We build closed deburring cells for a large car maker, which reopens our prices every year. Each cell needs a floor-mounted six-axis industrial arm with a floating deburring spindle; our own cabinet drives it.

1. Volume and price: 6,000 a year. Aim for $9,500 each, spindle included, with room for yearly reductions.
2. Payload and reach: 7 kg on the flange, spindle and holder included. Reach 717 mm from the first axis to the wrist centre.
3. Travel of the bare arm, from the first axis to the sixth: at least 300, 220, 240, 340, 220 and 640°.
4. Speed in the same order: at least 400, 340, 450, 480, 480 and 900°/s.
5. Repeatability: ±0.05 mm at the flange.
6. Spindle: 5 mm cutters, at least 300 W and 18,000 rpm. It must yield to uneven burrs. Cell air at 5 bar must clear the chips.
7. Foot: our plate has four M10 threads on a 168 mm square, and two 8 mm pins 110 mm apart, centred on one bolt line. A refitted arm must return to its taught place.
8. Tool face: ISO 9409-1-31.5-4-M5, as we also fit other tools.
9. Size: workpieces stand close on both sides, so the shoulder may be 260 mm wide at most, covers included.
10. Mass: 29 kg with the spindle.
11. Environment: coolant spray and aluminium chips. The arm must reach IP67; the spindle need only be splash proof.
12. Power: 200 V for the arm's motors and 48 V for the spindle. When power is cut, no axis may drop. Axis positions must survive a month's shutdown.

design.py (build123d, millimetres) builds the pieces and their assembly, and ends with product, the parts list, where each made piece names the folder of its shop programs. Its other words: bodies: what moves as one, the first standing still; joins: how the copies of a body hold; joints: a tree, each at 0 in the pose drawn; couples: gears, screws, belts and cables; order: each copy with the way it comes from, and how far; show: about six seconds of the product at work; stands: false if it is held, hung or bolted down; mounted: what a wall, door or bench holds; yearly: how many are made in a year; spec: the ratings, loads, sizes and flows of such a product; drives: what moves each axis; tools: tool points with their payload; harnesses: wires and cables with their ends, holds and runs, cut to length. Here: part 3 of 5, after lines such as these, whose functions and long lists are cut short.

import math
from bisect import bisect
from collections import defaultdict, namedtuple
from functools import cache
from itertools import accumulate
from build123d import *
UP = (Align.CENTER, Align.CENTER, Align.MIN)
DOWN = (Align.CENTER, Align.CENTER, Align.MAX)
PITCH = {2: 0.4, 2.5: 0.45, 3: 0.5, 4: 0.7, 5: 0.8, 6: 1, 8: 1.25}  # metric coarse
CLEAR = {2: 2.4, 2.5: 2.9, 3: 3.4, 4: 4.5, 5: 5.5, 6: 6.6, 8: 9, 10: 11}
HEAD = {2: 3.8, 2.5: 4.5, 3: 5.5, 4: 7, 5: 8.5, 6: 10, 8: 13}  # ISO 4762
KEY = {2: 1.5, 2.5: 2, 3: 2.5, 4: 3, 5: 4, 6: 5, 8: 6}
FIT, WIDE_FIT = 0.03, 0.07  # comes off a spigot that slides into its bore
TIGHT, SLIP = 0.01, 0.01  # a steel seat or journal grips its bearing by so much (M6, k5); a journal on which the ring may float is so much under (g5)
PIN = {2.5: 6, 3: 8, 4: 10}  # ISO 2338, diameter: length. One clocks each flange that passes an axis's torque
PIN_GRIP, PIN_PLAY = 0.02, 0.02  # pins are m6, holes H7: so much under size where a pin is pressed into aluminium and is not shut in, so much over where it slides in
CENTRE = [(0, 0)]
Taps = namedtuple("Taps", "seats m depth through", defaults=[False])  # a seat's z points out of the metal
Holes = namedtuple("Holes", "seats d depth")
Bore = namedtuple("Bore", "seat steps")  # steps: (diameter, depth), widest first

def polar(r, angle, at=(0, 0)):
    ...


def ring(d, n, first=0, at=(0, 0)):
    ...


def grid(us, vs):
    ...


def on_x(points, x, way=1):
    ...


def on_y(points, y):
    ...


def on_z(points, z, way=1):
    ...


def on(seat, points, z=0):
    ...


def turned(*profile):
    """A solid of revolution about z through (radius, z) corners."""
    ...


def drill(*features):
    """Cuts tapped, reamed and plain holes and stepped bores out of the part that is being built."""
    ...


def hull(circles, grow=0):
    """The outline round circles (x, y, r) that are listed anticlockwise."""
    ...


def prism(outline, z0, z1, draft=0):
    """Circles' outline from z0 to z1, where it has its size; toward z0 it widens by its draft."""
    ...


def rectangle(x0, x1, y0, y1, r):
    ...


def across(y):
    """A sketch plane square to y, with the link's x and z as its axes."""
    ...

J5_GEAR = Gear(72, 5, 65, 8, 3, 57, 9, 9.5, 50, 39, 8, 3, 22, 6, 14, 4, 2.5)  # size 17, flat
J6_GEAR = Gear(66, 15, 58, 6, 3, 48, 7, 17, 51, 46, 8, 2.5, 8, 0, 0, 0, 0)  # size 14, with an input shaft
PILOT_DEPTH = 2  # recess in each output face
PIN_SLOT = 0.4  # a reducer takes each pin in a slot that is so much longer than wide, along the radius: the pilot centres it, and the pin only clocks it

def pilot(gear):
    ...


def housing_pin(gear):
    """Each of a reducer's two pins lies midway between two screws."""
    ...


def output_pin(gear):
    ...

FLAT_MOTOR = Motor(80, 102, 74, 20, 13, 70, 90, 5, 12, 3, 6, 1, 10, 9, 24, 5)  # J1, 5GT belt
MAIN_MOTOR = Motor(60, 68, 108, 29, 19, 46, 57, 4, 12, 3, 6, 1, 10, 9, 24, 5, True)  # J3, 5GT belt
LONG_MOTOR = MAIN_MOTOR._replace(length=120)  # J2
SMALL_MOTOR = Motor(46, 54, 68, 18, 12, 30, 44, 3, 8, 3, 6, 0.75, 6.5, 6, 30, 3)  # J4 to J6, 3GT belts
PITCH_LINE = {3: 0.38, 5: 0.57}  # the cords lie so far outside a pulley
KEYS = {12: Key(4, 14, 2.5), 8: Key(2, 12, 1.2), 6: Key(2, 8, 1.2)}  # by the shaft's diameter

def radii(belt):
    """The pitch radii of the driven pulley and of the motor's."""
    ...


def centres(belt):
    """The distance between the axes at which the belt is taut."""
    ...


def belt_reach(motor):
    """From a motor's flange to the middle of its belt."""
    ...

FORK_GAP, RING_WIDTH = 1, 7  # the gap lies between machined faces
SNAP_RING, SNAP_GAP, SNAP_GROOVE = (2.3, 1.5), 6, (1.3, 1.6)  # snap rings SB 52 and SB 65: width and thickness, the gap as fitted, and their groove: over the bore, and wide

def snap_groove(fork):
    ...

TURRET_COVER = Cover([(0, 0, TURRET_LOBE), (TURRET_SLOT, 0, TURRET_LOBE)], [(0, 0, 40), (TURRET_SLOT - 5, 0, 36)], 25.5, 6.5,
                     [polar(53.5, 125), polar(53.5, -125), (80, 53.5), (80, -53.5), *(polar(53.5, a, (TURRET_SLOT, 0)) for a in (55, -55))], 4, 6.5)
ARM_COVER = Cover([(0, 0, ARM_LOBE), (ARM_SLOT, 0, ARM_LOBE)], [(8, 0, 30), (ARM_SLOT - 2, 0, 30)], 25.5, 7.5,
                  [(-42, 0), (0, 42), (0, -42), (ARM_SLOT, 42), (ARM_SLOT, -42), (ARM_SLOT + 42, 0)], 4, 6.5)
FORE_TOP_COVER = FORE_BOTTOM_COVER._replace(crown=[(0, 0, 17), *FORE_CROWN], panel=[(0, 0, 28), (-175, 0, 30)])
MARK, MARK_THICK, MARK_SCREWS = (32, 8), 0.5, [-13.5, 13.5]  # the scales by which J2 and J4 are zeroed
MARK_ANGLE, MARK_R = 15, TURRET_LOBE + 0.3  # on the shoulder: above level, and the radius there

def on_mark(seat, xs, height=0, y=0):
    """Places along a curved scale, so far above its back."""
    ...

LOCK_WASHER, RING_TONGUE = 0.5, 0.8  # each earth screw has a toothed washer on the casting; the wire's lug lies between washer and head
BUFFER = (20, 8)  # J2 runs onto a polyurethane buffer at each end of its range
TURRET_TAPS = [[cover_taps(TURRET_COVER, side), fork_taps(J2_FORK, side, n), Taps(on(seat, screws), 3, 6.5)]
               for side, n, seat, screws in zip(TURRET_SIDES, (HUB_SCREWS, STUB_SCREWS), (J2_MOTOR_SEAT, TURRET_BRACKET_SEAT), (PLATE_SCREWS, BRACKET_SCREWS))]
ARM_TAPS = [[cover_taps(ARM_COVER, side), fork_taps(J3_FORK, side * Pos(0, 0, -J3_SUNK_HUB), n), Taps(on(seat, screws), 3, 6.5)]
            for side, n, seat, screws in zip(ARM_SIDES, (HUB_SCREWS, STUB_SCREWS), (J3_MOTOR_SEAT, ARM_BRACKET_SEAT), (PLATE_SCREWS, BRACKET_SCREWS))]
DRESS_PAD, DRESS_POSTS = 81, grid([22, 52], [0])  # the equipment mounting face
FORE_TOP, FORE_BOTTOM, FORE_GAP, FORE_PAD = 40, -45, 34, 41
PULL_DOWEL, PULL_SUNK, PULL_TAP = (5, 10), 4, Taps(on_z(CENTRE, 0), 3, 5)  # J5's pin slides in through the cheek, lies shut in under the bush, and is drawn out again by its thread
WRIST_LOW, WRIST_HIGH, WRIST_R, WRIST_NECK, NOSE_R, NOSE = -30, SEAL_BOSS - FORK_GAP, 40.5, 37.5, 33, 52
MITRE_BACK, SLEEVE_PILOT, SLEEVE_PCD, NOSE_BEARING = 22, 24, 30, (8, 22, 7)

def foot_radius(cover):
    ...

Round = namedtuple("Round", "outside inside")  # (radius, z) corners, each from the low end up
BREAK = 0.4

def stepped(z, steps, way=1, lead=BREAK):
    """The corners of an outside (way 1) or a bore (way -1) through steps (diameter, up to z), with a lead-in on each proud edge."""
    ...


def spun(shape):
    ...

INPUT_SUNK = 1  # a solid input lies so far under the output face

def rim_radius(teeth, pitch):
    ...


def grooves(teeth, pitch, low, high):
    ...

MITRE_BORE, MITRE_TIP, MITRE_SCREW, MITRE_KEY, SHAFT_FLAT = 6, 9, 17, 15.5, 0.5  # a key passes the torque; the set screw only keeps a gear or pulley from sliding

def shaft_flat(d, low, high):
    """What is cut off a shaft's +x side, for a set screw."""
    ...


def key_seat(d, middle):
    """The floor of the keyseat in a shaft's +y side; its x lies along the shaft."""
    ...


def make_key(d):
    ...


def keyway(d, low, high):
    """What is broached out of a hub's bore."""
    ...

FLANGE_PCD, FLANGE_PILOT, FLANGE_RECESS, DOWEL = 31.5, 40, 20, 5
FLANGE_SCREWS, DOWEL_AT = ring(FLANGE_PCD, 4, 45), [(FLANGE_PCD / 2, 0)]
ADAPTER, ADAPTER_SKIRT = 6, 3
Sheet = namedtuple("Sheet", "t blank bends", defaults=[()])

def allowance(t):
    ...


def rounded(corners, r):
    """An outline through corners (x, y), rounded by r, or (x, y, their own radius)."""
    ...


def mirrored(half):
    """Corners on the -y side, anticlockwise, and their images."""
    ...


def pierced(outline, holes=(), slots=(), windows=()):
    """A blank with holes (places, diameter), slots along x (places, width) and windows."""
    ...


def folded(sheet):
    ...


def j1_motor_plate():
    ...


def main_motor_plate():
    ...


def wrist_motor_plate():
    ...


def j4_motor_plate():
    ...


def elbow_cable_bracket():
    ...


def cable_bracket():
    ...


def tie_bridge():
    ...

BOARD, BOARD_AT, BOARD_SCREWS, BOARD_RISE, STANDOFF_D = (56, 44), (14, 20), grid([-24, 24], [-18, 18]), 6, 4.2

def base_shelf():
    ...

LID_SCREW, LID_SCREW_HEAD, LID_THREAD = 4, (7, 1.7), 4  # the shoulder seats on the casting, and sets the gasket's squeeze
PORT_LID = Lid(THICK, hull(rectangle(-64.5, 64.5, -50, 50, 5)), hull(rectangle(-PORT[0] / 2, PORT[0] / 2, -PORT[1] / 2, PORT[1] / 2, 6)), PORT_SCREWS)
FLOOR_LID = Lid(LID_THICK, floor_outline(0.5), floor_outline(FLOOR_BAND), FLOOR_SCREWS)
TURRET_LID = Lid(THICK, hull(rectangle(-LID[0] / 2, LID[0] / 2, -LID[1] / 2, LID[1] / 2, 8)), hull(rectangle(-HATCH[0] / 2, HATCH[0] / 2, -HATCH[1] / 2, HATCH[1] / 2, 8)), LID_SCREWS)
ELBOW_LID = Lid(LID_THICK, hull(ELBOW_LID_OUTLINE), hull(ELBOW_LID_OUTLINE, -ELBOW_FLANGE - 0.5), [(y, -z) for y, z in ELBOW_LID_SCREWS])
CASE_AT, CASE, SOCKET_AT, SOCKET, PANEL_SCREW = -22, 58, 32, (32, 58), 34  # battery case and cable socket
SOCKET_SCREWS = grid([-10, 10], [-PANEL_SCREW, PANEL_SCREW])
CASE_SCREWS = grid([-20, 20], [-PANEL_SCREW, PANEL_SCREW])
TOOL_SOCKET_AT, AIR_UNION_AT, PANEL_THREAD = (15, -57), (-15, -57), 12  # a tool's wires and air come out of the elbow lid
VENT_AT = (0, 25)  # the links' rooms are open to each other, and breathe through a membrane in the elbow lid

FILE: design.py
def lid_sheet(lid, holes=(), windows=()):
    return Sheet(lid.t, pierced(lid.outline, [(lid.screws, LID_SCREW + 0.3), *holes], windows=windows))


def connector_plate():
    screws = [*((CASE_AT + u, v) for u, v in CASE_SCREWS), *((SOCKET_AT + u, v) for u, v in SOCKET_SCREWS)]
    windows = [hull(rectangle(u - w / 2, u + w / 2, -h / 2, h / 2, r), 0.3) for u, (w, h), r in ((CASE_AT, (CASE, CASE), 12), (SOCKET_AT, SOCKET, 2))]
    return lid_sheet(PORT_LID, [(screws, CLEAR[3])], windows)


def elbow_lid():
    return lid_sheet(ELBOW_LID, [([TOOL_SOCKET_AT, AIR_UNION_AT, VENT_AT], PANEL_THREAD + 0.2)])


GASKET_SHEET, GASKET_BAND = 1.5, 3.2  # closed-cell NBR foam as cut; it is squeezed to GASKET, by a third


def lid_gasket(lid):
    return Sheet(GASKET_SHEET, pierced(lid.outline, [(lid.screws, LID_SCREW + 0.2)], windows=[lid.opening]))


def cover_gasket(cover):
    hole = foot_radius(cover) + 0.1
    with BuildSketch(mode=Mode.PRIVATE) as opening:
        add(hull(cover.rim, -GASKET_BAND))
        with Locations(*cover.screws):
            Circle(hole + 3, mode=Mode.SUBTRACT)
    return Sheet(GASKET_SHEET, pierced(hull(cover.rim), [(cover.screws, 2 * hole)], windows=[opening.face()]))


def make_j1_motor_plate():
    return folded(j1_motor_plate())


def make_main_motor_plate():
    return folded(main_motor_plate())


def make_wrist_motor_plate():
    return folded(wrist_motor_plate())


def make_j4_motor_plate():
    return folded(j4_motor_plate())


def make_elbow_cable_bracket():
    return folded(elbow_cable_bracket())


def make_cable_bracket():
    return folded(cable_bracket())


def make_tie_bridge():
    return folded(tie_bridge())


def make_base_shelf():
    return folded(base_shelf())


def make_connector_plate():
    return folded(connector_plate())


def make_floor_plate():
    return folded(lid_sheet(FLOOR_LID))


def make_turret_lid():
    return folded(lid_sheet(TURRET_LID))


def make_elbow_lid():
    return folded(elbow_lid())


def make_connector_plate_gasket():
    return folded(lid_gasket(PORT_LID))

def make_floor_plate_gasket():
    return folded(lid_gasket(FLOOR_LID))


def make_turret_lid_gasket():
    return folded(lid_gasket(TURRET_LID))


def make_elbow_lid_gasket():
    return folded(lid_gasket(ELBOW_LID))


def make_turret_cover_gasket():
    return folded(cover_gasket(TURRET_COVER))


def make_upper_arm_cover_gasket():
    return folded(cover_gasket(ARM_COVER))


def make_forearm_cover_gasket():
    return folded(cover_gasket(FORE_TOP_COVER))


# Zero marks: a screwed scale with five ticks, flat on the forearm and rolled to the shoulder; and for J1, J3, J5 and J6 pairs of glued indexes
# All are set while a fixture holds the arm at zero.
Scale = namedtuple("Scale", "length width r ticks screws")
ZERO_MARK, INDEX_MARK = Scale(*MARK, MARK_R, [-10, -5, 0, 5, 10], MARK_SCREWS), Scale(6, 4, 45, [0], [])
TICK, TICK_END, TICK_DEEP = 0.2, 1, 0.3


def mark_sheet(mark):
    return Sheet(MARK_THICK, pierced(Face.make_rect(mark.length, mark.width), [([(x, 0)], CLEAR[2]) for x in mark.screws]))


def mark_ticks(mark):
    return [((x, 0.5 - mark.width / 2), (x, TICK_END)) for x in mark.ticks]


def make_flat_zero_mark():
    with BuildPart() as plate:
        add(folded(mark_sheet(ZERO_MARK)))
        for (x, low), (_, high) in mark_ticks(ZERO_MARK):
            with Locations((x, (low + high) / 2, MARK_THICK)):
                Box(TICK, high - low, TICK_DEEP, align=DOWN, mode=Mode.SUBTRACT)
    return plate.part


def curved_mark(mark):
    """Its axis is y, and its middle lies on z."""
    middle = mark.r + MARK_THICK / 2
    with BuildPart() as plate:
        with BuildSketch(Plane.YZ.rotated((0, -math.degrees(mark.length / 2 / middle), 0))):
            with Locations((0, middle)):
                Rectangle(mark.width, MARK_THICK)
        revolve(axis=Axis.Y, revolution_arc=math.degrees(mark.length / middle))
        for (x, low), (_, high) in mark_ticks(mark):
            with Locations(Rot(0, math.degrees(x / middle), 0) * Pos(0, (low + high) / 2, mark.r + MARK_THICK)):
                Box(TICK, high - low, 2 * TICK_DEEP, mode=Mode.SUBTRACT)
        if mark.screws:
            drill(Holes(on_mark(Location(), mark.screws, 1), CLEAR[2], 2))
    return plate.part


def make_curved_zero_mark():
    return curved_mark(ZERO_MARK)


def make_index_mark():
    return curved_mark(INDEX_MARK)


# ---------------------------------------------------------------- bracket for the spindle's leads, on the elbow
DRESS_Z, DRESS_FRONT, DRESS_DROP, DRESS_NEAR, DRESS_END = 102, 160, 28, -150, -218
DRESS_THICK, DRESS_ROOT = 4, 11  # the root is as thick and wide as the upper arm's fork allows at the end of J3
RING_AT, RING_TURN, RING_R, RING_WIRE, RING_FOOT = (144, 164), -30, 21, 7, 12  # the leads slide in a ring under the bracket
VALVE_AT, VALVE, VALVE_SCREWS = (127, -192), (44, 50, 38), grid([-12, 12], [0])
SUPPLY_TIES = (-75, -20)  # slots for the ties of the supply


def dress_bracket():
    t = DRESS_THICK
    first = DRESS_FRONT - 2 * t
    web = first + allowance(t)
    second = web + DRESS_DROP - 4 * t
    tray, start, back = second + allowance(t), DRESS_POSTS[0][0] - 9, first - 17
    corners = [(start, -DRESS_ROOT, 5), (back, -DRESS_ROOT, 6), (back, DRESS_NEAR, 4), (web + 3, DRESS_NEAR), (web + 3, DRESS_END), (tray + 50, DRESS_END, 5), (tray + 50, DRESS_NEAR - 4, 5),
               (tray + 8, DRESS_NEAR - 4), (tray + 8, -65), (second - 2, -65), (web + 2, -32), (first - 1, -32),
               (first - 1, RING_AT[1] + 8, 5), (RING_AT[0] - 7, RING_AT[1] + 8, 5), (back - 2, DRESS_ROOT, 6), (start, DRESS_ROOT, 5)]
    valve = [(tray + first - VALVE_AT[0] + u, VALVE_AT[1] + v) for u, v in VALVE_SCREWS]
    slots = [hull([(back + 6.5, y + along, 2) for along in (-2, 2)]) for y in SUPPLY_TIES]
    return Sheet(t, pierced(rounded(corners, 1), [([*DRESS_POSTS, *valve, RING_AT], CLEAR[4])], windows=slots), [(first, -1), (second, -1)])


DRESS_EARTH_TAP = Taps(on_x([(-116, DRESS_THICK - DRESS_DROP / 2)], DRESS_FRONT), 4, DRESS_THICK, True)  # for the cell's earth lead
# A guard covers the leads, and rises toward its end, where they are tied under a tongue. Its x runs up from its screws, which come from behind.
GUARD_THICK, GUARD_SLOPE, GUARD_TOP, GUARD_DEEP, GUARD_END, GUARD_TIE = 3, 7, 31, 18, -100, 12
GUARD_SEAT = Location(Plane((DRESS_FRONT, -90, DRESS_THICK - DRESS_DROP / 2), x_dir=(0, 0, 1), z_dir=(1, 0, 0))) * Rot(0, 0, GUARD_SLOPE)
GUARD_SCREWS = grid([0], [-7, 13])
GUARD_HOLES, GUARD_TAPS = Holes(on(GUARD_SEAT, GUARD_SCREWS), CLEAR[3], DRESS_THICK), Taps(on_z(GUARD_SCREWS, GUARD_THICK), 3, GUARD_THICK, True)


def make_dress_bracket():
    with BuildPart() as bracket:
        add(folded(dress_bracket()))
        drill(DRESS_EARTH_TAP, GUARD_HOLES)
    return bracket.part


def lead_guard():
    bend = GUARD_TOP - 2 * GUARD_THICK
    tie, edge = (bend + allowance(GUARD_THICK) + deep - 2 * GUARD_THICK for deep in (GUARD_TIE, GUARD_DEEP))
    tongue = [(3, GUARD_END), (3, GUARD_END - 8), (5, GUARD_END - 8), (5, GUARD_END - 12)]
    corners = [(-14, -14, 3), (3, -14, 3), (3, GUARD_END, 2), *((tie - u, v) for u, v in tongue), *((tie + u, v) for u, v in tongue[::-1]), (edge, GUARD_END), (edge, 20, 3), (-14, 20, 3)]
    return Sheet(GUARD_THICK, rounded(corners, 0.8), [(bend, -1)])


def make_lead_guard():
    with BuildPart() as guard:
        add(folded(lead_guard()))
        drill(GUARD_TAPS)
    return guard.part


# ---------------------------------------------------------------- spindle holder, in the tool's frame
HOLDER_Y, HOLDER_Z, HOLDER_BACK, GUSSET, LUG = (-54, 50), (-28, 36), ADAPTER + 12, (49, -36), (34, 24)
HOLDER_OUTLINE = [(ADAPTER, HOLDER_Y[0], 2), (GUSSET[0], HOLDER_Y[0], 2), (GUSSET[0], GUSSET[1], 2), (HOLDER_BACK, GUSSET[1], 10),
                  (HOLDER_BACK, LUG[1], 3), (LUG[0], LUG[1], 6), (LUG[0], HOLDER_Y[1], 6), (ADAPTER, HOLDER_Y[1], 2)]
SPINDLE_X, NECK, CLAMP_HALF, CLAMP_THICK, CLAMP_GAP, CLAMP_SCREW, CLAMP_EAR = 101, 60, 46, 14, 1, 40, 16
TOOL_CLOCK = -60  # the dowel from the top: the tool works near the middle of J6, so that its leads wind up least
FLANGE_SEAT = Location(Plane((0, 0, 0), x_dir=(0, 0, 1), z_dir=(1, 0, 0))) * Rot(0, 0, TOOL_CLOCK)
HOLDER_RECESS = Bore(FLANGE_SEAT * Pos(0, 0, ADAPTER) * Rot(180, 0, 0), [(FLANGE_RECESS, 3.5)])
HOLDER_HOLES, HOLDER_DOWEL = [Holes(on(FLANGE_SEAT, at, HOLDER_BACK), d, HOLDER_BACK - ADAPTER) for at, d in ((FLANGE_SCREWS, CLEAR[5]), (DOWEL_AT, DOWEL - 2 * PIN_GRIP))]  # the holder grips the dowel, which is h8, so that it slides into the flange and leaves with the spindle
CLAMP_BOLTS = [(16, -43), (36, -43), (16, 38)]
GUSSET_SLOPE = [(GUSSET[0] - 14, HOLDER_Z[0]), (GUSSET[0], HOLDER_Z[0] + 8)]  # the gusset's lower corner is cut off
STAY_SCREWS, NOZZLE_AT, AIR_Z = grid([28], [7, -10]), [(24, 37)], 13
HOLDER_TAPS, STAY_TAPS = Taps(on_z(CLAMP_BOLTS, HOLDER_Z[1]), 5, 13), Taps(on_y(STAY_SCREWS, HOLDER_Y[0]), 5, 10)
NOZZLE_TAP, AIR_TAP = Taps(on_z(NOZZLE_AT, HOLDER_Z[0], -1), 8, 10), Taps(on_x([(NOZZLE_AT[0][1], AIR_Z)], LUG[0]), 5, 5)
BAR_X, BAR_THICK, BAR_BEND, BAR_DROP, BAR_SCREWS, GLAND = 68, 3, 60, 21, grid([40], [-7.5, 7.5]), 16  # under the clamp
BAR_SEAT = Location(Plane((BAR_X, 0, HOLDER_Z[1]), x_dir=(0, 1, 0), z_dir=(0, 0, -1)))
BAR_TAPS = Taps(on(BAR_SEAT, BAR_SCREWS), 4, 8)
AIR_WAYS = [Holes(NOZZLE_TAP.seats, 6, AIR_Z + 3 - HOLDER_Z[0]), Holes(AIR_TAP.seats, 4.2, LUG[0] - NOZZLE_AT[0][0])]
CLAMP_OUTLINE = [(ADAPTER, -CLAMP_HALF - 4, 2), (GUSSET[0], -CLAMP_HALF - 4, 4), (GUSSET[0] + 8, -CLAMP_HALF, 16), (SPINDLE_X - CLAMP_GAP / 2, -CLAMP_HALF, 0.5)]
CLAMP_HOLES = Holes(on_z(CLAMP_BOLTS, HOLDER_Z[1] + CLAMP_THICK), CLEAR[5], CLAMP_THICK)
CLAMP_PLACES = grid([-CLAMP_SCREW, CLAMP_SCREW], [HOLDER_Z[1] + CLAMP_THICK / 2])
CLAMP_TAPS, CAP_HOLES = Taps(on_x(CLAMP_PLACES, SPINDLE_X - CLAMP_GAP / 2), 6, 16), Holes(on_x(CLAMP_PLACES, SPINDLE_X + CLAMP_EAR), CLEAR[6], CLAMP_EAR)


def holder_outline():
    return rounded(HOLDER_OUTLINE, 2)


def clamp_outline():
    return pierced(rounded(mirrored(CLAMP_OUTLINE), 2), [([(SPINDLE_X, 0)], NECK)])


def cap_outline():
    with BuildSketch(mode=Mode.PRIVATE) as cap:
        with Locations((SPINDLE_X, 0)):
            Circle(NECK / 2 + 4)
        add(hull(rectangle(SPINDLE_X - 5, SPINDLE_X + CLAMP_EAR, -CLAMP_HALF, CLAMP_HALF, 2)))
        split(bisect_by=Plane.YZ.offset(SPINDLE_X + CLAMP_GAP / 2))
        fillet(vertices().filter_by(lambda v: abs(v.X - SPINDLE_X - CLAMP_EAR) < 0.01 and abs(v.Y) < NECK / 2 + 4), 8.5)
    return pierced(cap.face(), [([(SPINDLE_X, 0)], NECK)])


def make_spindle_holder():
    with BuildPart() as holder:
        extrude(Pos(0, 0, HOLDER_Z[0]) * holder_outline(), amount=HOLDER_Z[1] - HOLDER_Z[0], dir=(0, 0, 1))
        with BuildSketch(across(HOLDER_Y[0])):
            Polygon(GUSSET_SLOPE[0], (GUSSET[0], HOLDER_Z[0]), GUSSET_SLOPE[1], align=None)
        extrude(amount=HOLDER_Y[0] - GUSSET[1], mode=Mode.SUBTRACT)
        drill(HOLDER_RECESS, HOLDER_HOLES, HOLDER_DOWEL, HOLDER_TAPS, STAY_TAPS, NOZZLE_TAP, AIR_TAP)
        for way in AIR_WAYS:
            drill(way)
    return holder.part


def make_spindle_clamp():
    with BuildPart() as clamp:
        extrude(Pos(0, 0, HOLDER_Z[1]) * clamp_outline(), amount=CLAMP_THICK, dir=(0, 0, 1))
        drill(CLAMP_HOLES, CLAMP_TAPS, BAR_TAPS)
    return clamp.part


def make_clamp_cap():
    with BuildPart() as cap:
        extrude(Pos(0, 0, HOLDER_Z[1]) * cap_outline(), amount=CLAMP_THICK, dir=(0, 0, 1))
        drill(CAP_HOLES)
    return cap.part


STAY_STRIP, STAY_POST, STAY_THICK = (16, 128, -19, 14), (82, 96, 175), 6


def cable_stay():
    (x0, x1, z0, z1), (u0, u1, top) = STAY_STRIP, STAY_POST
    return Sheet(STAY_THICK, pierced(rounded([(x0, z0), (x1, z0), (x1, z1), (u1, z1), (u1, top), (u0, top), (u0, z1), (x0, z1)], 3), [(STAY_SCREWS, CLEAR[5])]))


def make_cable_stay():
    return folded(cable_stay())


HANK_Y, HANK_STEP, HANK_TIES = HOLDER_Y[0] - STAY_THICK - 3.5, 6.5, (57, 121)


def lead_bar():  # carries the gland that takes the pull of the leads behind the holder
    hole = BAR_BEND + allowance(BAR_THICK) + BAR_DROP - 2 * BAR_THICK
    return Sheet(BAR_THICK, pierced(hull(rectangle(CLAMP_HALF - 12, hole + 14, -14, 14, 5)), [(BAR_SCREWS, CLEAR[4]), ([(hole, 0)], GLAND + 0.2)]), [(BAR_BEND, 1)])


def make_lead_bar():
    return folded(lead_bar())


# ---------------------------------------------------------------- bought: screws, pins and spacers
def screw_body(m, length, head, socket_at, key):
    with BuildPart() as screw:
        add(turned((0, -length), (0.38 * m, -length), (m / 2, 0.12 * m - length), (m / 2, 0), *head))
        with BuildSketch(Plane.XY.offset(socket_at)):
            RegularPolygon(key / 2, 6, major_radius=False)
        extrude(amount=-0.55 * (socket_at or m), mode=Mode.SUBTRACT)
    return screw.part


def make_cap_screw(m, length):
    return screw_body(m, length, [(HEAD[m] / 2, 0), (HEAD[m] / 2, 0.9 * m), (HEAD[m] / 2 - 0.1 * m, m), (0, m)], m, KEY[m])


def make_button_screw(m, length):
    return screw_body(m, length, [(0.95 * m, 0), (0.95 * m, 0.08 * m), (0.86 * m, 0.22 * m), (0.66 * m, 0.42 * m), (0.39 * m, 0.55 * m), (0, 0.55 * m)], 0.55 * m, 0.64 * m)


def make_set_screw(m, length):
    return screw_body(m, length, [(0, 0)], 0, m / 2)


def make_shoulder_screw(shoulder):
    (d, high), end = LID_SCREW_HEAD, -shoulder - LID_THREAD
    with BuildPart() as screw:
        add(turned((0, end), (1.15, end), (1.5, end + 0.35), (1.5, -shoulder), (LID_SCREW / 2, -shoulder), (LID_SCREW / 2, 0), (d / 2, 0), (d / 2, high - BREAK), (d / 2 - BREAK, high), (0, high)))
        with BuildSketch(Plane.XY.offset(high)):
            RegularPolygon(1, 6, major_radius=False)
        extrude(amount=-1.5, mode=Mode.SUBTRACT)
    return screw.part


def make_dowel(d, length):
    return turned(*stepped(0, [(d, length)], lead=d / 10), (0, length), (0, 0))


def make_pull_dowel():
    """Its tapped end lies at z = 0. The flat that lets the air out is left off"""
    d, length = PULL_DOWEL
    with BuildPart() as dowel:
        add(turned(*stepped(-length, [(d, 0)]), (0, 0), (0, -length)))
        drill(PULL_TAP)
    return dowel.part


def make_stop_sleeve(size):
    return spun(Round(stepped(0, [(size.sleeve, size.high)]), stepped(0, [(0.975 * size.pin, size.high)], -1)))  # it is stretched onto its pin


def make_buffer():
    d, high = BUFFER
    return turned((0, -8), (2.4, -8), (3, -7.4), (3, 0), (d / 2, 0), (d / 2, high - 1.5), (d / 2 - 1.5, high), (0, high))


def make_spacer(length):
    return spun(Round(stepped(0, [(12, length)]), stepped(0, [(CLEAR[4], length)], -1)))


def make_clinch_standoff():
    return turned((1.5, 0), (STANDOFF_D / 2, 0), (STANDOFF_D / 2, BOARD_RISE), (1.5, BOARD_RISE))


MITRE_SHIM = 0.2  # chosen from 0.1 to 0.3, to set the mesh


def make_lock_washer():
    with BuildPart() as washer:
        with BuildSketch():
            Circle(4)
            Circle(2.15, mode=Mode.SUBTRACT)
            with PolarLocations(4, 8):
                Rectangle(1.8, 1.2, mode=Mode.SUBTRACT)
        extrude(amount=LOCK_WASHER)
    return washer.part


def make_mitre_shim():
    return turned((MITRE_BORE / 2, 0), (5, 0), (5, MITRE_SHIM), (MITRE_BORE / 2, MITRE_SHIM))


# ---------------------------------------------------------------- bought: bearings and seals
def raceway(bore, outside, width, sunk=0, play=0):
    """The outside of an inner ring, with the groove by which the balls hold it."""
    r, deep = bore / 2 + 0.16 * (outside - bore) + play, 0.05 * (outside - bore)
    return [(r, sunk), (r, 0.3 * width), (r - deep, 0.4 * width), (r - deep, 0.6 * width), (r, 0.7 * width), (r, width - sunk)]


def make_inner_ring(bore, outside, width):
    return spun(Round(raceway(bore, outside, width), stepped(0, [(bore, width)], -1, 0.3)))


def make_outer_ring(bore, outside, width):
    """With the balls and their seals, which lie a little under the faces."""
    race = outside / 2 - 0.14 * (outside - bore)
    return spun(Round(stepped(0, [(outside, width)], lead=0.3), [(race, 0), (race, 0.3), *raceway(bore, outside, width, 0.3, 0.1), (race, width - 0.3), (race, width)]))


def make_snap_ring(fork):
    """As it lies sprung in its groove."""
    r, (width, thick) = snap_groove(fork).d / 2, SNAP_RING
    with BuildPart() as snap:
        with BuildSketch():
            Circle(r)
            Circle(r - width, mode=Mode.SUBTRACT)
            with Locations((r, 0)):
                Rectangle(r, SNAP_GAP, mode=Mode.SUBTRACT)
        extrude(amount=thick)
    return snap.part


def make_lip_seal(bore, outside, w=RING_WIDTH):
    r, room = bore / 2, (outside + 0.2 - bore) / 2  # the rubber case is 0.2 over its bore, ISO 6194
    case = [(0.93, 0), (1, 0.1), (1, 0.9), (0.93, 1), (0.76, 1), (0.72, 0.95), (0.72, 0.28)]
    lip = [(0.3, 0.28), (0.25, 0.42), (0.42, 0.6), (0.42, 0.8), (0.3, 0.95), (0.23, 0.95), (-0.03, 0.72), (0.2, 0.28), (0.22, 0)]
    return turned(*[(r + a * room, b * w) for a, b in case], *[(r + a * w, b * w) for a, b in lip])


def make_face_seal():
    """Its lip leans outward, and runs 2 inside the edge of the cheek's machined pad."""
    r, high = J5_GEAR.od / 2 + 1, FORE_GAP + WRIST_LOW
    return turned((r, 0), (WRIST_R - 0.2, 0), (WRIST_R - 0.2, high - 2.2), (r - 0.1, high - 2), (r + 0.8, high + 0.3), (r, high + 0.5), (r - 1.2, high - 1.8), (r - 1.2, 1))


# ---------------------------------------------------------------- bought: strain wave reducers
def output_back(gear):
    return max(gear.out_z - 12, 1.5)


def output_taps(gear):
    return Taps(on_z(ring(gear.out_pcd, gear.out_n), gear.out_z), gear.out_m, min(8, gear.out_z - output_back(gear)), True)


def input_face(gear):
    """Where the pulley seats, and which way it faces."""
    return (-gear.depth - gear.tail, -1) if gear.tail else (gear.out_z + (gear.nose or -INPUT_SUNK), 1)


def input_taps(gear):
    return Taps(on_z(ring(gear.in_pcd, gear.in_n), *input_face(gear)), gear.in_m, 6.5, True)


def flange_seat(gear):
    """Where the heads of the flange's screws bear; they are sunk in the J6 flange."""
    return 9 if gear is J6_GEAR else gear.flange


def pin_slot(seat, d, depth):
    """The seat's x lies along the reducer's radius."""
    with BuildPart(mode=Mode.PRIVATE) as slot:
        with BuildSketch():
            SlotCenterToCenter(PIN_SLOT, d + PIN_PLAY)
        extrude(amount=-depth)
    return seat * slot.part


def make_reducer_housing(gear):
    top, places = max(gear.out_z - 3, gear.flange) if gear.body > gear.out_d else gear.flange, ring(gear.pcd, gear.n, 180 / gear.n)
    upper = [(gear.body, top)] if top > gear.flange else []
    with BuildPart() as housing:
        add(spun(Round(stepped(-gear.depth, [(gear.body - FIT, 0), (gear.od, gear.flange), *upper]),
                       stepped(-gear.depth, [(gear.shaft + 0.6 + 2 * (gear is J6_GEAR), output_back(gear) - 0.3), (gear.out_d + 0.9, top)], -1, 0.2))))
        drill(Holes(on_z(places, gear.flange), CLEAR[gear.m], gear.flange))
        add(pin_slot(on_z([housing_pin(gear)], 0, -1)[0], gear.m, PIN[gear.m] / 2 + 0.5), mode=Mode.SUBTRACT)
        if flange_seat(gear) < gear.flange:
            drill(Holes(on_z(places, gear.flange), HEAD[gear.m] + 0.3, gear.flange - flange_seat(gear)))
    return housing.part


def make_reducer_output(gear):
    with BuildPart() as output:
        add(spun(Round(stepped(output_back(gear), [(gear.out_d - FIT, gear.out_z)]),
                       stepped(output_back(gear), [(gear.shaft + 0.6 + 2 * (gear is J6_GEAR), gear.out_z - PILOT_DEPTH), (pilot(gear), gear.out_z)], -1))))
        d, sunk = (PULL_DOWEL[0], PULL_SUNK) if gear is J5_GEAR else (gear.out_m, PIN[gear.out_m] / 2)
        drill(output_taps(gear))
        add(pin_slot(Pos(*output_pin(gear), gear.out_z) * Rot(0, 0, 180 / gear.out_n), d, sunk + 0.5), mode=Mode.SUBTRACT)
    return output.part


NOSE_BEARING_X = 28


def make_reducer_input(gear):
    with BuildPart() as shaft:
        if gear is J6_GEAR:
            steps = [(MITRE_BORE - 0.02, MITRE_BACK), (NOSE_BEARING[0] + TIGHT / 2, NOSE_BEARING_X + NOSE_BEARING[2]), (gear.shaft + 2, NOSE + gear.out_z - 4)]
            add(turned(*stepped(MITRE_TIP - NOSE, [(d, x - NOSE) for d, x in steps], lead=0.3), (0, gear.out_z - 4), (0, MITRE_TIP - NOSE)))
            add([shaft_flat(MITRE_BORE, MITRE_TIP - NOSE, MITRE_BACK - 2 - NOSE), key_seat(MITRE_BORE, MITRE_KEY - NOSE) * make_key(MITRE_BORE)], mode=Mode.SUBTRACT)
        else:
            low, high = sorted((input_face(gear)[0], gear.out_z - 3 if gear.tail else (4 if gear.nose else INPUT_SUNK) - gear.depth))
            blind = [(0, low + 5)] * (gear is J5_GEAR)  # its back stands in the mitre gears' grease
            add(spun(Round(stepped(low, [(gear.shaft - FIT, high)]), stepped(low, [*blind, (gear.bore, high)], -1))))
            drill(input_taps(gear))
    return shaft.part


# ---------------------------------------------------------------- bought: servo motors with brake and encoder
# The flange lies at z = 0 and the shaft points up. Sockets take the power and brake plug, and the encoder plug.
PLUGS = {"Micro-Fit 2x3": (9.9, 6.9, 6), "Micro-Fit 2x9": (27.9, 6.9, 6), "Micro-Fit 2x10": (30.9, 6.9, 6),
         "JST GH 6": (8.8, 4.2, 3), "JST GH 7": (10, 4.2, 3), "JST PH 6": (13.8, 4.5, 4.5), "JST PHD 2x15": (31.8, 5, 4.5), "JST XH 2": (7.3, 5.7, 5)}


def motor_parts(motor):
    """Where the stator and the brake end."""
    return motor.brake + motor.cap - motor.length, motor.cap - motor.length


def motor_sockets(motor):
    stator, brake = motor_parts(motor)
    power = "Micro-Fit 2x3"  # 600 V, 5 A
    if motor.rear_plugs:
        return [(plug, on_z([(x, y)], -motor.length, -1)[0]) for plug, x, y in ((power, 0, 19), ("JST GH 7", 8, -15))]
    return [(plug, on_x([(-15 * (motor is FLAT_MOTOR), z)], motor.flats / 2)[0]) for plug, z in ((power, (stator + brake) / 2), ("JST GH 7", (brake - motor.length) / 2))]


def socket_pockets(sockets):
    return [seat * Pos(-PLUGS[plug][0] / 2 - 0.2, -PLUGS[plug][1] / 2 - 0.2, -PLUGS[plug][2] - 0.2) * Solid.make_box(*(size + 0.4 for size in PLUGS[plug])) for plug, seat in sockets]


def motor_taps(motor):
    return Taps(on_z(ring(motor.pcd, 4, 45), 0), motor.m, 2 * motor.m + 1, True)


def motor_body(motor, low, high):
    with BuildPart(mode=Mode.PRIVATE) as body:
        with BuildSketch(Plane.XY.offset(low)):
            Rectangle(motor.flats, motor.flats)
            Circle(motor.corners / 2, mode=Mode.INTERSECT)
        extrude(amount=high - low)
        add(socket_pockets(motor_sockets(motor)), mode=Mode.SUBTRACT)
    return body.part


def make_motor_stator(motor):
    end, spigot = motor_parts(motor)[0], motor.plate - 0.5
    with BuildPart() as stator:
        add(motor_body(motor, end, 0))
        Cylinder((motor.pilot - FIT) / 2, spigot, align=UP)
        add(turned((0, end), (motor.flats / 4 + 0.5, end), (motor.flats / 4 + 0.5, -10), (motor.shaft / 2 + 0.05, -10), (motor.shaft / 2 + 0.05, spigot), (0, spigot)), mode=Mode.SUBTRACT)
        drill(motor_taps(motor))
    return stator.part


def make_motor_brake(motor):
    with BuildPart() as brake:
        add(motor_body(motor, *motor_parts(motor)[::-1]))
        Cylinder(motor.shaft / 2 + 0.05, 2 * motor.length, mode=Mode.SUBTRACT)
    return brake.part


def make_motor_encoder(motor):
    end = motor_parts(motor)[1]
    with BuildPart() as encoder:
        add(motor_body(motor, -motor.length, end))
        drill(Holes(on_z(CENTRE, end), motor.shaft + 1, 6))
    return encoder.part


def shaft_end(motor):
    return belt_reach(motor) + motor.face / 2 + motor.flange


def motor_key(motor):
    return key_seat(motor.shaft, (motor.plate + 0.5 + shaft_end(motor)) / 2)


def make_motor_rotor(motor):
    stator, brake = motor_parts(motor)
    with BuildPart() as rotor:
        add(turned(*stepped(brake - 5, [(motor.shaft - 0.02, stator + 0.3), (motor.flats / 2, -10.3), (motor.shaft - 0.02, shaft_end(motor))]), (0, shaft_end(motor)), (0, brake - 5)))
        add([shaft_flat(motor.shaft, motor.plate, shaft_end(motor)), motor_key(motor) * make_key(motor.shaft)], mode=Mode.SUBTRACT)
    return rotor.part


# ---------------------------------------------------------------- bought: pulleys, belts and mitre gears
def pulley_set_screw(motor):
    """Its size, and the tapped hole in the hub."""
    m, length = (3, 5) if motor is SMALL_MOTOR else (4, 6)
    return (m, length), Taps(on_x([(0, motor.plate + 0.5 + motor.hub / 2)], motor.shaft / 2 + length), m, length + 1, True)


def make_motor_pulley(motor):
    low, high, rim = belt_reach(motor) - motor.face / 2, belt_reach(motor) + motor.face / 2, 2 * rim_radius(motor.teeth, motor.pitch)
    (_, length), tap = pulley_set_screw(motor)
    with BuildPart() as pulley:
        add(spun(Round(stepped(motor.plate + 0.5, [(motor.shaft + 2 * length, low - motor.flange), (rim + 4, low), (rim, high), (rim + 4, shaft_end(motor))], lead=0.2),
                       stepped(motor.plate + 0.5, [(motor.shaft, shaft_end(motor))], -1))))
        add([*grooves(motor.teeth, motor.pitch, low, high), keyway(motor.shaft, 0, shaft_end(motor))], mode=Mode.SUBTRACT)
        drill(tap)
    return pulley.part


BELT_BACK, BELT_TOOTH = 0.27, [(-0.315, 0), (-0.15, 0.335), (0.15, 0.335), (0.315, 0)]  # in pitches; the teeth's round flanks are drawn straight


def belt_point(belt, s, h):
    """The place s along the loop, clockwise from where it leaves the driven pulley at the origin, and h outside the cords; the motor lies on x."""
    (r1, r2), c = radii(belt), centres(belt)
    a = math.asin((r1 - r2) / c)
    run, wrap = c * math.cos(a), r2 * (math.pi - 2 * a)
    if s < run:
        return (r1 + h) * math.sin(a) + s * math.cos(a), (r1 + h) * math.cos(a) - s * math.sin(a)
    if s < run + wrap:
        return polar(r2 + h, math.degrees(math.pi / 2 - a - (s - run) / r2), (c, 0))
    if s < 2 * run + wrap:
        return c + (r2 + h) * math.sin(a) - (s - run - wrap) * math.cos(a), -(r2 + h) * math.cos(a) - (s - run - wrap) * math.sin(a)
    return polar(r1 + h, math.degrees(a - math.pi / 2 - (s - 2 * run - wrap) / r1))


def make_belt(belt):
    pitch, (r1, r2) = belt.motor.pitch, radii(belt)
    inside = [belt_point(belt, (k + 0.5 + u) * pitch, -PITCH_LINE[pitch] - depth * pitch) for k in range(belt.teeth) for u, depth in BELT_TOOTH]
    back = hull([(0, 0, r1), (centres(belt), 0, r2)], BELT_BACK * pitch)
    with BuildPart() as band:
        extrude(Face(back.outer_wire(), [Wire.make_polygon(inside)]), amount=belt.motor.belt / 2, both=True)
    return band.part


MITRE_TEETH, MITRE_FACE, MITRE_HUB = 20, 4.5, 16  # module 1
MITRE_TOOTH = [(-1.5, 0.88), (-0.85, 0.925), (-0.5, 0.895), (0, 0.775), (0.5, 0.59), (1, 0.355)]  # above the pitch cone, and half the thickness there
MITRE_TAP = Taps(on_x([(0, MITRE_SCREW)], MITRE_HUB / 2), 3, 6, True)


def make_mitre_gear():
    """The apex of its cones lies at the origin, and a tooth on x."""
    r, toe = MITRE_TEETH / 2, 1 - MITRE_FACE / math.hypot(MITRE_TEETH / 2, MITRE_TEETH / 2)
    root, back = polar(-1.25, -45, (r, r)), MITRE_BACK - MITRE_SHIM
    heel = [(u, side * w, v) for side, flank in ((-1, MITRE_TOOTH), (1, MITRE_TOOTH[::-1])) for h, w in flank for u, v in [polar(h, -45, (r, r))]]
    tooth = Solid.make_loft([Wire.make_polygon([Vector(p) * share for p in heel]) for share in (0.995, toe + 0.005)], ruled=True)
    with BuildPart() as gear:
        add(turned((MITRE_BORE / 2, toe * root[1] + 0.7), (toe * root[0] - 0.7, toe * root[1] + 0.7), (toe * root[0], toe * root[1]), root, (MITRE_HUB / 2, 2 * r - MITRE_HUB / 2),
                   (MITRE_HUB / 2, back - 0.4), (5, back - 0.4), (5, back), (MITRE_BORE / 2 + 0.3, back), (MITRE_BORE / 2, back - 0.3)))
        add([Rot(0, 0, 360 * k / MITRE_TEETH) * tooth for k in range(MITRE_TEETH)])
        add(keyway(MITRE_BORE, 0, back), mode=Mode.SUBTRACT)
        drill(MITRE_TAP)
    return gear.part


# ---------------------------------------------------------------- bought: sockets and battery case
# Each seats on the outside of its plate or lid at z = 0.
CELL, CASE_DEEP, CELL_PLACES = (26, 50), 24, grid([-13.7, 13.7], [-13.7, 13.7])  # size C
CASE_TOP = CELL[1] + 3 + 2 - CASE_DEEP
CASE_TAPS, CASE_LID_TAP, SOCKET_TAPS = Taps(on_z(CASE_SCREWS, 0, -1), 3, 7, True), Taps(on_z(CENTRE, CASE_TOP), 4, 9, True), Taps(on_z(SOCKET_SCREWS, 0, -1), 3, 7, True)
CASE_SOCKET = ("JST XH 2", on_z([(18, 0)], -CASE_DEEP, -1)[0] * Rot(0, 0, 90))
PANEL_SOCKETS = [*((plug, on_z([(u, 0)], -8, -1)[0] * Rot(0, 0, 90)) for plug, u in (("Micro-Fit 2x9", -10), ("Micro-Fit 2x10", 0), ("JST PHD 2x15", 10))), ("JST PH 6", on_z([(0, -23)], -8, -1)[0])]
HOSE, PANEL_AIR = 4, on_z([(0, 23)], -8, -1)[0]
TOOL_SOCKET, UNION_PORT, PANEL_NUT = ("JST GH 6", on_z(CENTRE, -9, -1)[0]), on_z(CENTRE, -12, -1)[0], 3
CASE_OUTLINE = rectangle(-CASE / 2, CASE / 2, -CASE / 2, CASE / 2, 12)


def make_battery_case():
    with BuildPart() as case:
        add([prism(CASE_OUTLINE, -CASE_DEEP, CASE_TOP), prism(rectangle(-CASE / 2 - 2, CASE / 2 + 2, -PANEL_SCREW - 5, PANEL_SCREW + 5, 5), 0, 8)])
        add(socket_pockets([CASE_SOCKET]), mode=Mode.SUBTRACT)
        drill(Holes(on_z(CELL_PLACES, CASE_TOP), CELL[0] + 0.6, CELL[1]), CASE_TAPS, CASE_LID_TAP)
    return case.part


def make_battery_lid():
    with BuildPart() as lid:
        add(prism(CASE_OUTLINE, CASE_TOP, CASE_TOP + 4))
        drill(Holes(on_z(CENTRE, CASE_TOP + 4), CLEAR[4], 4))
    return lid.part


def make_cell():
    return turned((0, 0), *stepped(0, [(CELL[0], CELL[1] - 1.5), (6.5, CELL[1])]), (0, CELL[1]))


def make_cable_socket():
    w, h = SOCKET
    with BuildPart() as socket:
        add([prism(rectangle(-w / 2, w / 2, -h / 2, h / 2, 2), -8, 26), prism(rectangle(-w / 2 - 3, w / 2 + 3, -PANEL_SCREW - 5, PANEL_SCREW + 5, 4), 0, 8)])
        add([prism(rectangle(2.5 - w / 2, w / 2 - 2.5, 2.5 - h / 2, h / 2 - 2.5, 1), 12, 27), *socket_pockets(PANEL_SOCKETS)], mode=Mode.SUBTRACT)
        drill(SOCKET_TAPS, Holes(on_z(grid([4 * k - 10 for k in range(6)], [3.6 * k - 23 for k in range(12)]), 12), 1.6, 5), Holes([PANEL_AIR], HOSE, 9))
        drill(Holes([PANEL_AIR], 2.5, 21))
    return socket.part


def make_tool_socket():
    """It is drawn with its sealing cap on."""
    with BuildPart() as socket:
        add([turned(*stepped(-9, [(PANEL_THREAD, 3), (15, 13)]), (0, 13), (0, -9)), hexagon(17, 3, PANEL_THREAD)])
        add(socket_pockets([TOOL_SOCKET]), mode=Mode.SUBTRACT)
    return socket.part

def make_air_union():
    """It is drawn with its blanking plug in."""
    with BuildPart() as union:
        add([turned(*stepped(-12, [(PANEL_THREAD, 3), (10, 10), (6, 15)]), (0, 15), (0, -12)), hexagon(15, 3, PANEL_THREAD)])
        drill(Holes([UNION_PORT], HOSE, 9))
    return union.part


def make_vent():
    with BuildPart() as vent:
        add([turned(*stepped(-7, [(PANEL_THREAD, 3), (15, 6)]), (0, 6), (0, -7)), hexagon(16, 3, PANEL_THREAD)])
        drill(Holes(on_z(CENTRE, -7, -1), 6, 10))
    return vent.part


def make_panel_nut():
    return hexagon(15, PANEL_NUT, PANEL_THREAD)


LABEL = (50, 25, 0.3)  # it warns that a motor takes its axis's brake along


def make_motor_label():
    length, width, thick = LABEL
    with BuildPart() as label:
        add(prism(rectangle(-length / 2, length / 2, -width / 2, width / 2, 3), 0, thick))
    return label.part


# ---------------------------------------------------------------- bought: deburring spindle, about its own axis
SPINDLE_TOP, SPINDLE_BORE, NOSE_TOP, COLLET_END, CUTTER_D, CUTTER_TIP = 135, 38, -86, -169, 5, -214


def make_float_unit():
    return turned((SPINDLE_BORE / 2, -43), (35, -43), (35, -38), (46, -38), (48, -36), (48, -22), (47, -21.5), (48, -21), (48, 7), (47, 8), (33, 8), (33, 22), (NECK / 2, 22), (NECK / 2, 50),
                  (37, 50), (38, 51), (38, 56), (36, 57), (38, 58), (38, 64), (34, 68), (22, 68), (22, 76), (SPINDLE_BORE / 2, 78))


def make_spindle_boot():
    folds = [(r, -43 - 6 * k - z) for k in range(3) for r, z in ((35, 0), (38, 2), (38, 4))]
    return turned((SPINDLE_BORE / 2, -43), *folds, (35, -61), (28, -67), (23, -78), (25.5, -81), (25.5, -84), (23, NOSE_TOP), (SPINDLE_BORE / 2, NOSE_TOP))


def make_spindle_motor():
    r = SPINDLE_BORE / 2
    return turned((7.1, NOSE_TOP), (r, NOSE_TOP), (r, SPINDLE_TOP - 24), (r - 2, SPINDLE_TOP - 22), (r - 2, SPINDLE_TOP - 2), (r - 4, SPINDLE_TOP), (0, SPINDLE_TOP), (0, 60.3), (7.1, 60.3))


def make_spindle_nose():
    return turned((7.1, NOSE_TOP), (21, NOSE_TOP), (21, -91), (18, -92), (18, -97), (14.5, -98), (14.5, -119), (16.5, -120), (16.5, -133), (14.5, -135), (7.1, -135))


def make_spindle_shaft():
    with BuildPart() as shaft:
        add(turned((0, 60), (7, 60), (7, -142), (13, -142), (13, -146), (6.5, -146), (6.5, -160), (8.5, -160), (8.5, COLLET_END + 2), (6.5, COLLET_END),
                   (CUTTER_D / 2, COLLET_END), (CUTTER_D / 2, COLLET_END + 20), (0, COLLET_END + 20)))
        with Locations((0, 0, -144)), PolarLocations(13, 12):
            Box(5, 2.5, 4, mode=Mode.SUBTRACT)
    return shaft.part


def make_cutter():
    with BuildPart() as cutter:
        add(turned((0, COLLET_END + 20), (CUTTER_D / 2, COLLET_END + 20), (CUTTER_D / 2, CUTTER_TIP + 0.5), (CUTTER_D / 2 - 0.5, CUTTER_TIP), (0, CUTTER_TIP)))
        with Locations((0, 0, CUTTER_TIP)), PolarLocations(CUTTER_D / 2, 4), Locations(Rot(0, 0, 35)):
            Box(1.8, 1.4, 16, align=UP, mode=Mode.SUBTRACT)
    return cutter.part


NOZZLE, FITTING = 92, 15.5


def make_air_nozzle():
    with BuildPart() as nozzle:
        add(turned((2, -8), (4, -8), (4, 4), (5, 4), (5, 9), (3, 9), (3, NOZZLE), (2, NOZZLE)))
        add(hexagon(12, 4, 4))
    return nozzle.part


RING_TAP = Taps(on_z(CENTRE, 0, -1), 4, 9)


def make_guide_ring():
    with BuildPart() as guide:
        Cylinder(6, RING_FOOT + 1, align=UP)
        with Locations(Plane.YZ.shift_origin((0, 0, RING_FOOT + RING_R))):
            Torus(RING_R, RING_WIRE)
        drill(RING_TAP)
    return guide.part


GLAND_PITCH, GLAND_THREAD, GLAND_NUT, GLAND_GRIP, GLAND_BODY, BELL = 1.5, 8, 5, 7.6, 13, 10


def hexagon(across_flats, high, bore):
    with BuildPart(mode=Mode.PRIVATE) as nut:
        with BuildSketch():
            RegularPolygon(across_flats / 2, 6, major_radius=False)
            Circle(bore / 2, mode=Mode.SUBTRACT)
        extrude(amount=high)
    return nut.part


def make_lead_gland():
    """Its insert is drawn closed on the leads."""
    with BuildPart() as gland:
        add(turned((GLAND / 2, -GLAND_THREAD), (GLAND / 2, GLAND_BODY), (GLAND_GRIP / 2, GLAND_BODY), (GLAND_GRIP / 2, 7), (5.5, 4), (6, -GLAND_THREAD)))
        add(hexagon(19, 5, GLAND))
    return gland.part


def make_gland_bell():
    """The gland's cap: the leads can't bend tighter than its mouth."""
    mouth = [polar(BELL, a, (4.7 + BELL, GLAND_BODY)) for a in range(90, 181, 10)]
    (r, top), cap = mouth[0], GLAND / 2 + 3
    lip = [polar(3, a, (r, top - 3)) for a in range(-60, 90, 30)]
    return turned((GLAND / 2, 6), (cap, 6), (cap, GLAND_BODY - 1), *lip, *mouth, (GLAND / 2, GLAND_BODY))


def make_gland_nut():
    return hexagon(22, GLAND_NUT, GLAND)


def make_hank_tie():
    (left, right, _), far = STAY_POST, HANK_Y - 5 * HANK_STEP
    inside = [(right - 1, HOLDER_Y[0] - 1, 1), (left + 1, HOLDER_Y[0] - 1, 1), (left + 4, HANK_Y - 10, 4.5), (right - 3, far, 4.5), (141, far + 2, 4.5), (150, far + 14, 4.5), (150, HANK_Y - 3, 4.5)]
    with BuildPart() as band:
        extrude(hull(inside, 1.2) - hull(inside), amount=2.4, both=True)
        with Locations((right + 14, far - 7.5, 0)):
            Box(7, 5, 7.5)
    return band.part


def make_air_fitting():
    return turned((1.2, -4), (2.5, -4), (2.5, 0), (5, 0), (5, 13), (3.5, 13), (3.5, 14), (4.8, 14), (4.8, FITTING), (HOSE / 2, FITTING), (HOSE / 2, 4), (1.2, 4))


VALVE_TAPS, VALVE_OUTLET = Taps(on_z(VALVE_SCREWS, 0, -1), 4, 9, True), on_y([(-6, 22)], -VALVE[1] / 2)[0]
M12_END, M12_THREAD, PLUG_R, PLUG_ELBOW, PLUG_END = 13, 7, 10, 32, 26  # M12 x 1 sockets and plug to IEC 61076-2-111
VALVE_PORT = on_y([(17, 30)], VALVE[1] / 2)[0]
VALVE_INLET, VALVE_SOCKET = on_y([(9, 33), (-3, 27)], VALVE[1] / 2)  # for the cell's air and its driver's cable


def make_valve_box():
    socket = turned((0, 0), (8, 0), (8, 3), (6, 3), (6, M12_END), (4.2, M12_END), (4.2, 4), (0, 4))
    with BuildPart() as box:
        Box(*VALVE, align=UP)
        fillet(edges().filter_by(Axis.Z), 2)
        drill(VALVE_TAPS, Holes([VALVE_PORT, VALVE_INLET], HOSE, 9))
        add([VALVE_SOCKET * socket, VALVE_OUTLET * socket])
    return box.part


def make_spindle_plug():
    """An angled plug; its cable leaves along x."""
    r, mouth = PLUG_R, M12_END - M12_THREAD
    with BuildPart() as plug:
        add(turned((6, mouth), (r, mouth), (r, mouth + 12), (r - 2, mouth + 12), (r - 2, mouth + 14), (r, mouth + 14), (r, PLUG_ELBOW + r - 3), (r - 3, PLUG_ELBOW + r), (0, PLUG_ELBOW + r), (0, M12_END), (6, M12_END)))
        add(on_x([(0, PLUG_ELBOW)], 0)[0] * turned((0, 0), (r - 2, 0), (r - 2, 15), (r - 1, 15), (r - 1, PLUG_END - 3), (5, PLUG_END), (0, PLUG_END)))
    return plug.part


# ---------------------------------------------------------------- where everything goes, and in which order
PIECES, SEATS, BODIES, JOINS = {}, defaultdict(list), defaultdict(list), []
JOINTS, COUPLES, DRIVES, SOCKETS = [], [], [], {}
FLIP = Rot(180, 0, 0)
YELLOW, AMBER, GREY, BLACK, ZINC, STEEL, BRIGHT = "#f2bd08 paint", "#d49a12 plastic", "dark grey paint", "black anodised", "zinc steel", "ground steel", "aluminium"


def xyz(v):
    return [round(c, 4) for c in Vector(v)]


def spot(seat, *at):
    return xyz((seat * Pos(*at)).position if at else seat.position)


def way(seat, *along):
    return xyz(Vector(spot(seat, *(along or (0, 0, 1)))) - Vector(spot(seat))) if along else xyz(Plane(seat).z_dir)


def lift(seat, z):
    return seat * Pos(0, 0, z)


def made(material, finish, *kinds):
    PIECES.update({kind: {"folder": kind.lower().replace(" ", "_"), "material": material, "finish": finish} for kind in kinds})


def threads(*taps):
    return [{"male": False, "d": t.m, "pitch": PITCH[t.m], "from": spot(seat), "to": spot(seat, 0, 0, -t.depth)} for t in taps for seat in t.seats]


def stud(m, length):
    return [{"male": True, "d": m, "pitch": PITCH[m], "from": [0, 0, 0], "to": [0, 0, -length]}]


def bought(kind, name, material, finish, grams, tapped=(), **more):
    PIECES[kind] = {"bought": name, "material": material, "finish": finish, "grams": grams, **({"threads": tapped} if tapped else {}), **more}
    return kind


def place(kind, body, *seats):
    """Lists copies of a piece on a body, and gives their names."""
    names = [f"{kind}-{len(SEATS[kind]) + k + 1}" for k in range(len(seats))]
    SEATS[kind] += seats
    BODIES[body] += names
    return names


def copies(kind, piece):
    return [seat * piece for seat in SEATS[kind]]


def put(names, seat=None, travel=40):
    """A step of the order: the copies come from along the seat's z."""
    return {"put": names, **({"from": way(seat), "travel": travel} if seat else {})}


def led(step, seat, first, *then):
    """The step for pieces that leave their seat by first, along its z, and then go on by other moves."""
    return {"put": step["put"], "path": [way(seat, 0, 0, first), *then]}


def fit(kind, body, seat, travel=40):
    return put(place(kind, body, seat), seat, travel)


def group(name, steps, seat, travel):
    return [{"group": name, "steps": steps}, put(["@" + name], seat, travel)]


# Every screw gets thread locker, which also seals the through holes; reducer seats, hubs and stubs lie on liquid gasket. Neither is drawn
def screws(body, seats, m, length, kind="Cap screw", finish="blackened steel"):
    name, standard = f"{kind} M{m}x{length}", {"Button screw": "ISO7380", "Set screw": "ISO4026", "Plug": "ISO4026"}.get(kind, "ISO4762")
    PIECES[name] = {"bought": f"{standard} M{m}x{length}", "finish": finish}
    return put(place(name, body, *seats), seats[0], length + m + 4)


def join(how, step, *others):
    JOINS.extend([name, other, how] for name, other in zip(step["put"], others))
    return step


def hinge(name, on_body, body, seat, span=None, pose=0):
    JOINTS.append({"name": name, "type": "hinge", "on": on_body, "moves": body, "at": spot(seat), "axis": way(seat), **({"range": [round(end - pose, 1) for end in span]} if span else {})})


def clocked(seat, toward):
    """The seat, turned about its z until its x points that way."""
    return Location(Plane(seat.position, x_dir=toward, z_dir=Plane(seat).z_dir))


def bearing(kind, size, seat, housing, housing_body, shaft, shaft_body, grams, outer="press"):
    """Both rings of a sealed ball bearing. Without a shaft to be pressed onto, its inner ring floats on a journal that is slid in afterwards. A pressed outer ring takes up play, so that bearing is C3."""
    name = f"ball bearing {kind}-2RS{' C3' if outer == 'press' else ''}, {size[0]} x {size[1]} x {size[2]}"
    rings = [place(bought(f"Bearing {kind} {side} ring", name, "bearing steel", STEEL, round(grams * share, 1)), body, seat)[0]
             for side, body, share in (("outer", housing_body, 0.65), ("inner", shaft_body, 0.35))]
    JOINS.extend([[rings[0], housing, outer], *[[rings[1], shaft, "press"]] * bool(shaft)])
    return put(rings, seat)


def snap_ring(fork, seat, housing, body):
    """The seat is at the groove's near wall, and looks the way that the ring comes from."""
    groove = snap_groove(fork)
    kind = bought(f"Snap ring SB {fork.housing}", f"snap ring for bores, a circlip without lugs, SB {fork.housing} x {SNAP_RING[1]}, groove {groove.d:g} x {groove.depth}", "spring steel", "blackened steel",
                  round(groove.d * math.prod(SNAP_RING) / 43, 1), flexible=True)
    return join("snap", fit(kind, body, seat, 2 * fork.end), housing)


def lip_seal(axis, seat, housing, body, bore, outside, width=RING_WIDTH, rubber="nbr"):
    """The seat is at its face, and looks toward the dirt."""
    kind = bought(f"{axis} lip seal", f"rotary shaft seal {bore} x {outside} x {width}, type AS with dust lip, {rubber}", "rubber", "black rubber", round((outside ** 2 - bore ** 2) * width / 875, 1))
    return join("press", put(place(kind, body, seat * FLIP), seat), housing)


def pin(body, seat, d, into, length=0, sunk=0, kind="Dowel pin"):
    """A pin that is pressed into a piece, by half its length if not by sunk."""
    length = length or PIN[d]
    PIECES[f"{kind} {d:g}x{length}"] = {"bought": f"ISO2338 {d:g}x{length}"}
    return join("press", put(place(f"{kind} {d:g}x{length}", body, lift(seat, -(sunk or length / 2))), seat, length + 6), into)


def output_pin_in(into, gear, body, seat):
    """It is pressed into the piece that is bolted to a reducer's output, and slides into the output, so that the press doesn't load the reducer's bearing."""
    return pin(body, seat * Pos(*output_pin(gear), gear.out_z) * FLIP, gear.out_m, into)


def stop(axis, body, seat, casting, size):
    """A stop pin and its sleeve, which lies on the seat."""
    d, length, sleeve, high = size
    kind = bought(f"{axis} stop sleeve", f"buffer sleeve {d} x {sleeve} x {high}, polyurethane 90 Shore A", "TPU", AMBER, round((sleeve ** 2 - d ** 2) * high / 1050, 1))
    step = pin(body, seat, d, casting, length, length - high, "Stop pin")
    return [step, join("press", fit(kind, body, seat, high + 4), *step["put"])]


def earth_point(seat, length, lug=0):
    kind = bought("Lock washer", "toothed lock washer A 4.3, DIN 6797", "spring steel", ZINC, 0.1)
    return [fit(kind, "base", seat, 10), screws("base", [lift(seat, LOCK_WASHER + lug)], 4, length, "Earth screw", ZINC)]


def key(body, seat, d, shaft):
    width, length, _ = KEYS[d]
    kind = bought(f"Key {width}x{length}", f"parallel key A {width} x {width} x {length}, DIN 6885", "steel", "bright steel", round(width ** 2 * length / 135, 1))
    return join("press", fit(kind, body, seat, 8), shaft)


Servo = namedtuple("Servo", "size watts rpm grams")
MOTORS = {FLAT_MOTOR: Servo("Flat", 400, 6000, 1900), LONG_MOTOR: Servo("Long", 500, 6500, 1650), MAIN_MOTOR: Servo("Main", 400, 6500, 1450), SMALL_MOTOR: Servo("Small", 120, 6500, 550)}
RATED_RPM, OVERLOAD, EFFICIENCY = 3000, 3, 0.75  # EFFICIENCY: belt and reducer together
# ratio: one more than the reducer's where its housing turns; average and peak: the N m that it may carry; speed: the axis's degrees a second;
# rpm: the most that its input may turn at; tilt: the N m that its cross-roller bearing may carry; grams: housing, output, input
Gearing = namedtuple("Gearing", "unit ratio average peak speed rpm tilt grams")
GEARING = {"J1": Gearing("hollow unit 25", -50, 72, 127, 450, 5600, 258, (1300, 290, 200)),
           "J2": Gearing("unit 25", 87, 121, 186, 380, 5600, 258, (1250, 340, 180)),
           "J3": Gearing("unit 20", 75, 58, 91, 520, 6500, 187, (600, 220, 90)),
           "J4": Gearing("hollow unit 17", 51, 34, 44, 550, 7300, 124, (400, 130, 85)),
           "J5": Gearing("flat unit 17", 79, 19, 29, 545, 7300, 62, (250, 90, 40)),
           "J6": Gearing("unit 14 with input shaft", -50, 9, 23, 1000, 8500, 41, (260, 100, 30))}


def reducer(axis, gear, housing, output, shaft):
    """A reducer's three parts, each given as (body, seat)."""
    unit, ratio, average, peak, _, rpm, tilt, grams = GEARING[axis]
    name = f"strain wave reducer, {unit}, sealed and greased, {abs(ratio) - (ratio > 0)} to 1, {average} N m on average, {peak} at peak, {rpm} rpm at most, with output bearing for {tilt} N m"
    kinds = [bought(f"{axis} reducer housing", name, "alloy steel", "blackened steel" if gear is J6_GEAR else "grey steel", grams[0]),
             bought(f"{axis} reducer output", name, "bearing steel", "bright steel", grams[1], threads(output_taps(gear))),
             bought(f"{axis} reducer input", name, "alloy steel", "bright steel", grams[2], threads(input_taps(gear)))]
    return [place(kind, *at)[0] for kind, at in zip(kinds, (housing, output, shaft))]


def reducer_screws(body, seat, gear, length):
    return screws(body, on(seat, ring(gear.pcd, gear.n, 180 / gear.n), flange_seat(gear)), gear.m, length)


def belt_seat(middle, motor_seat):
    """A belt's place: its driven pulley at middle, and its x toward the motor."""
    z, run = Plane(middle).z_dir, motor_seat.position - middle.position
    return clocked(middle, run - z * run.dot(z))


def tooth_way(seat, belt, at_motor):
    """From a pulley's axis to one of the belt's teeth on it."""
    k = belt.teeth - 1 if not at_motor else round((belt.teeth - belt.driven / 2) / 2)
    x, y = belt_point(belt, (k + 0.5) * belt.motor.pitch, 0)
    return Plane(seat).x_dir * (x - at_motor * centres(belt)) + Plane(seat).y_dir * y
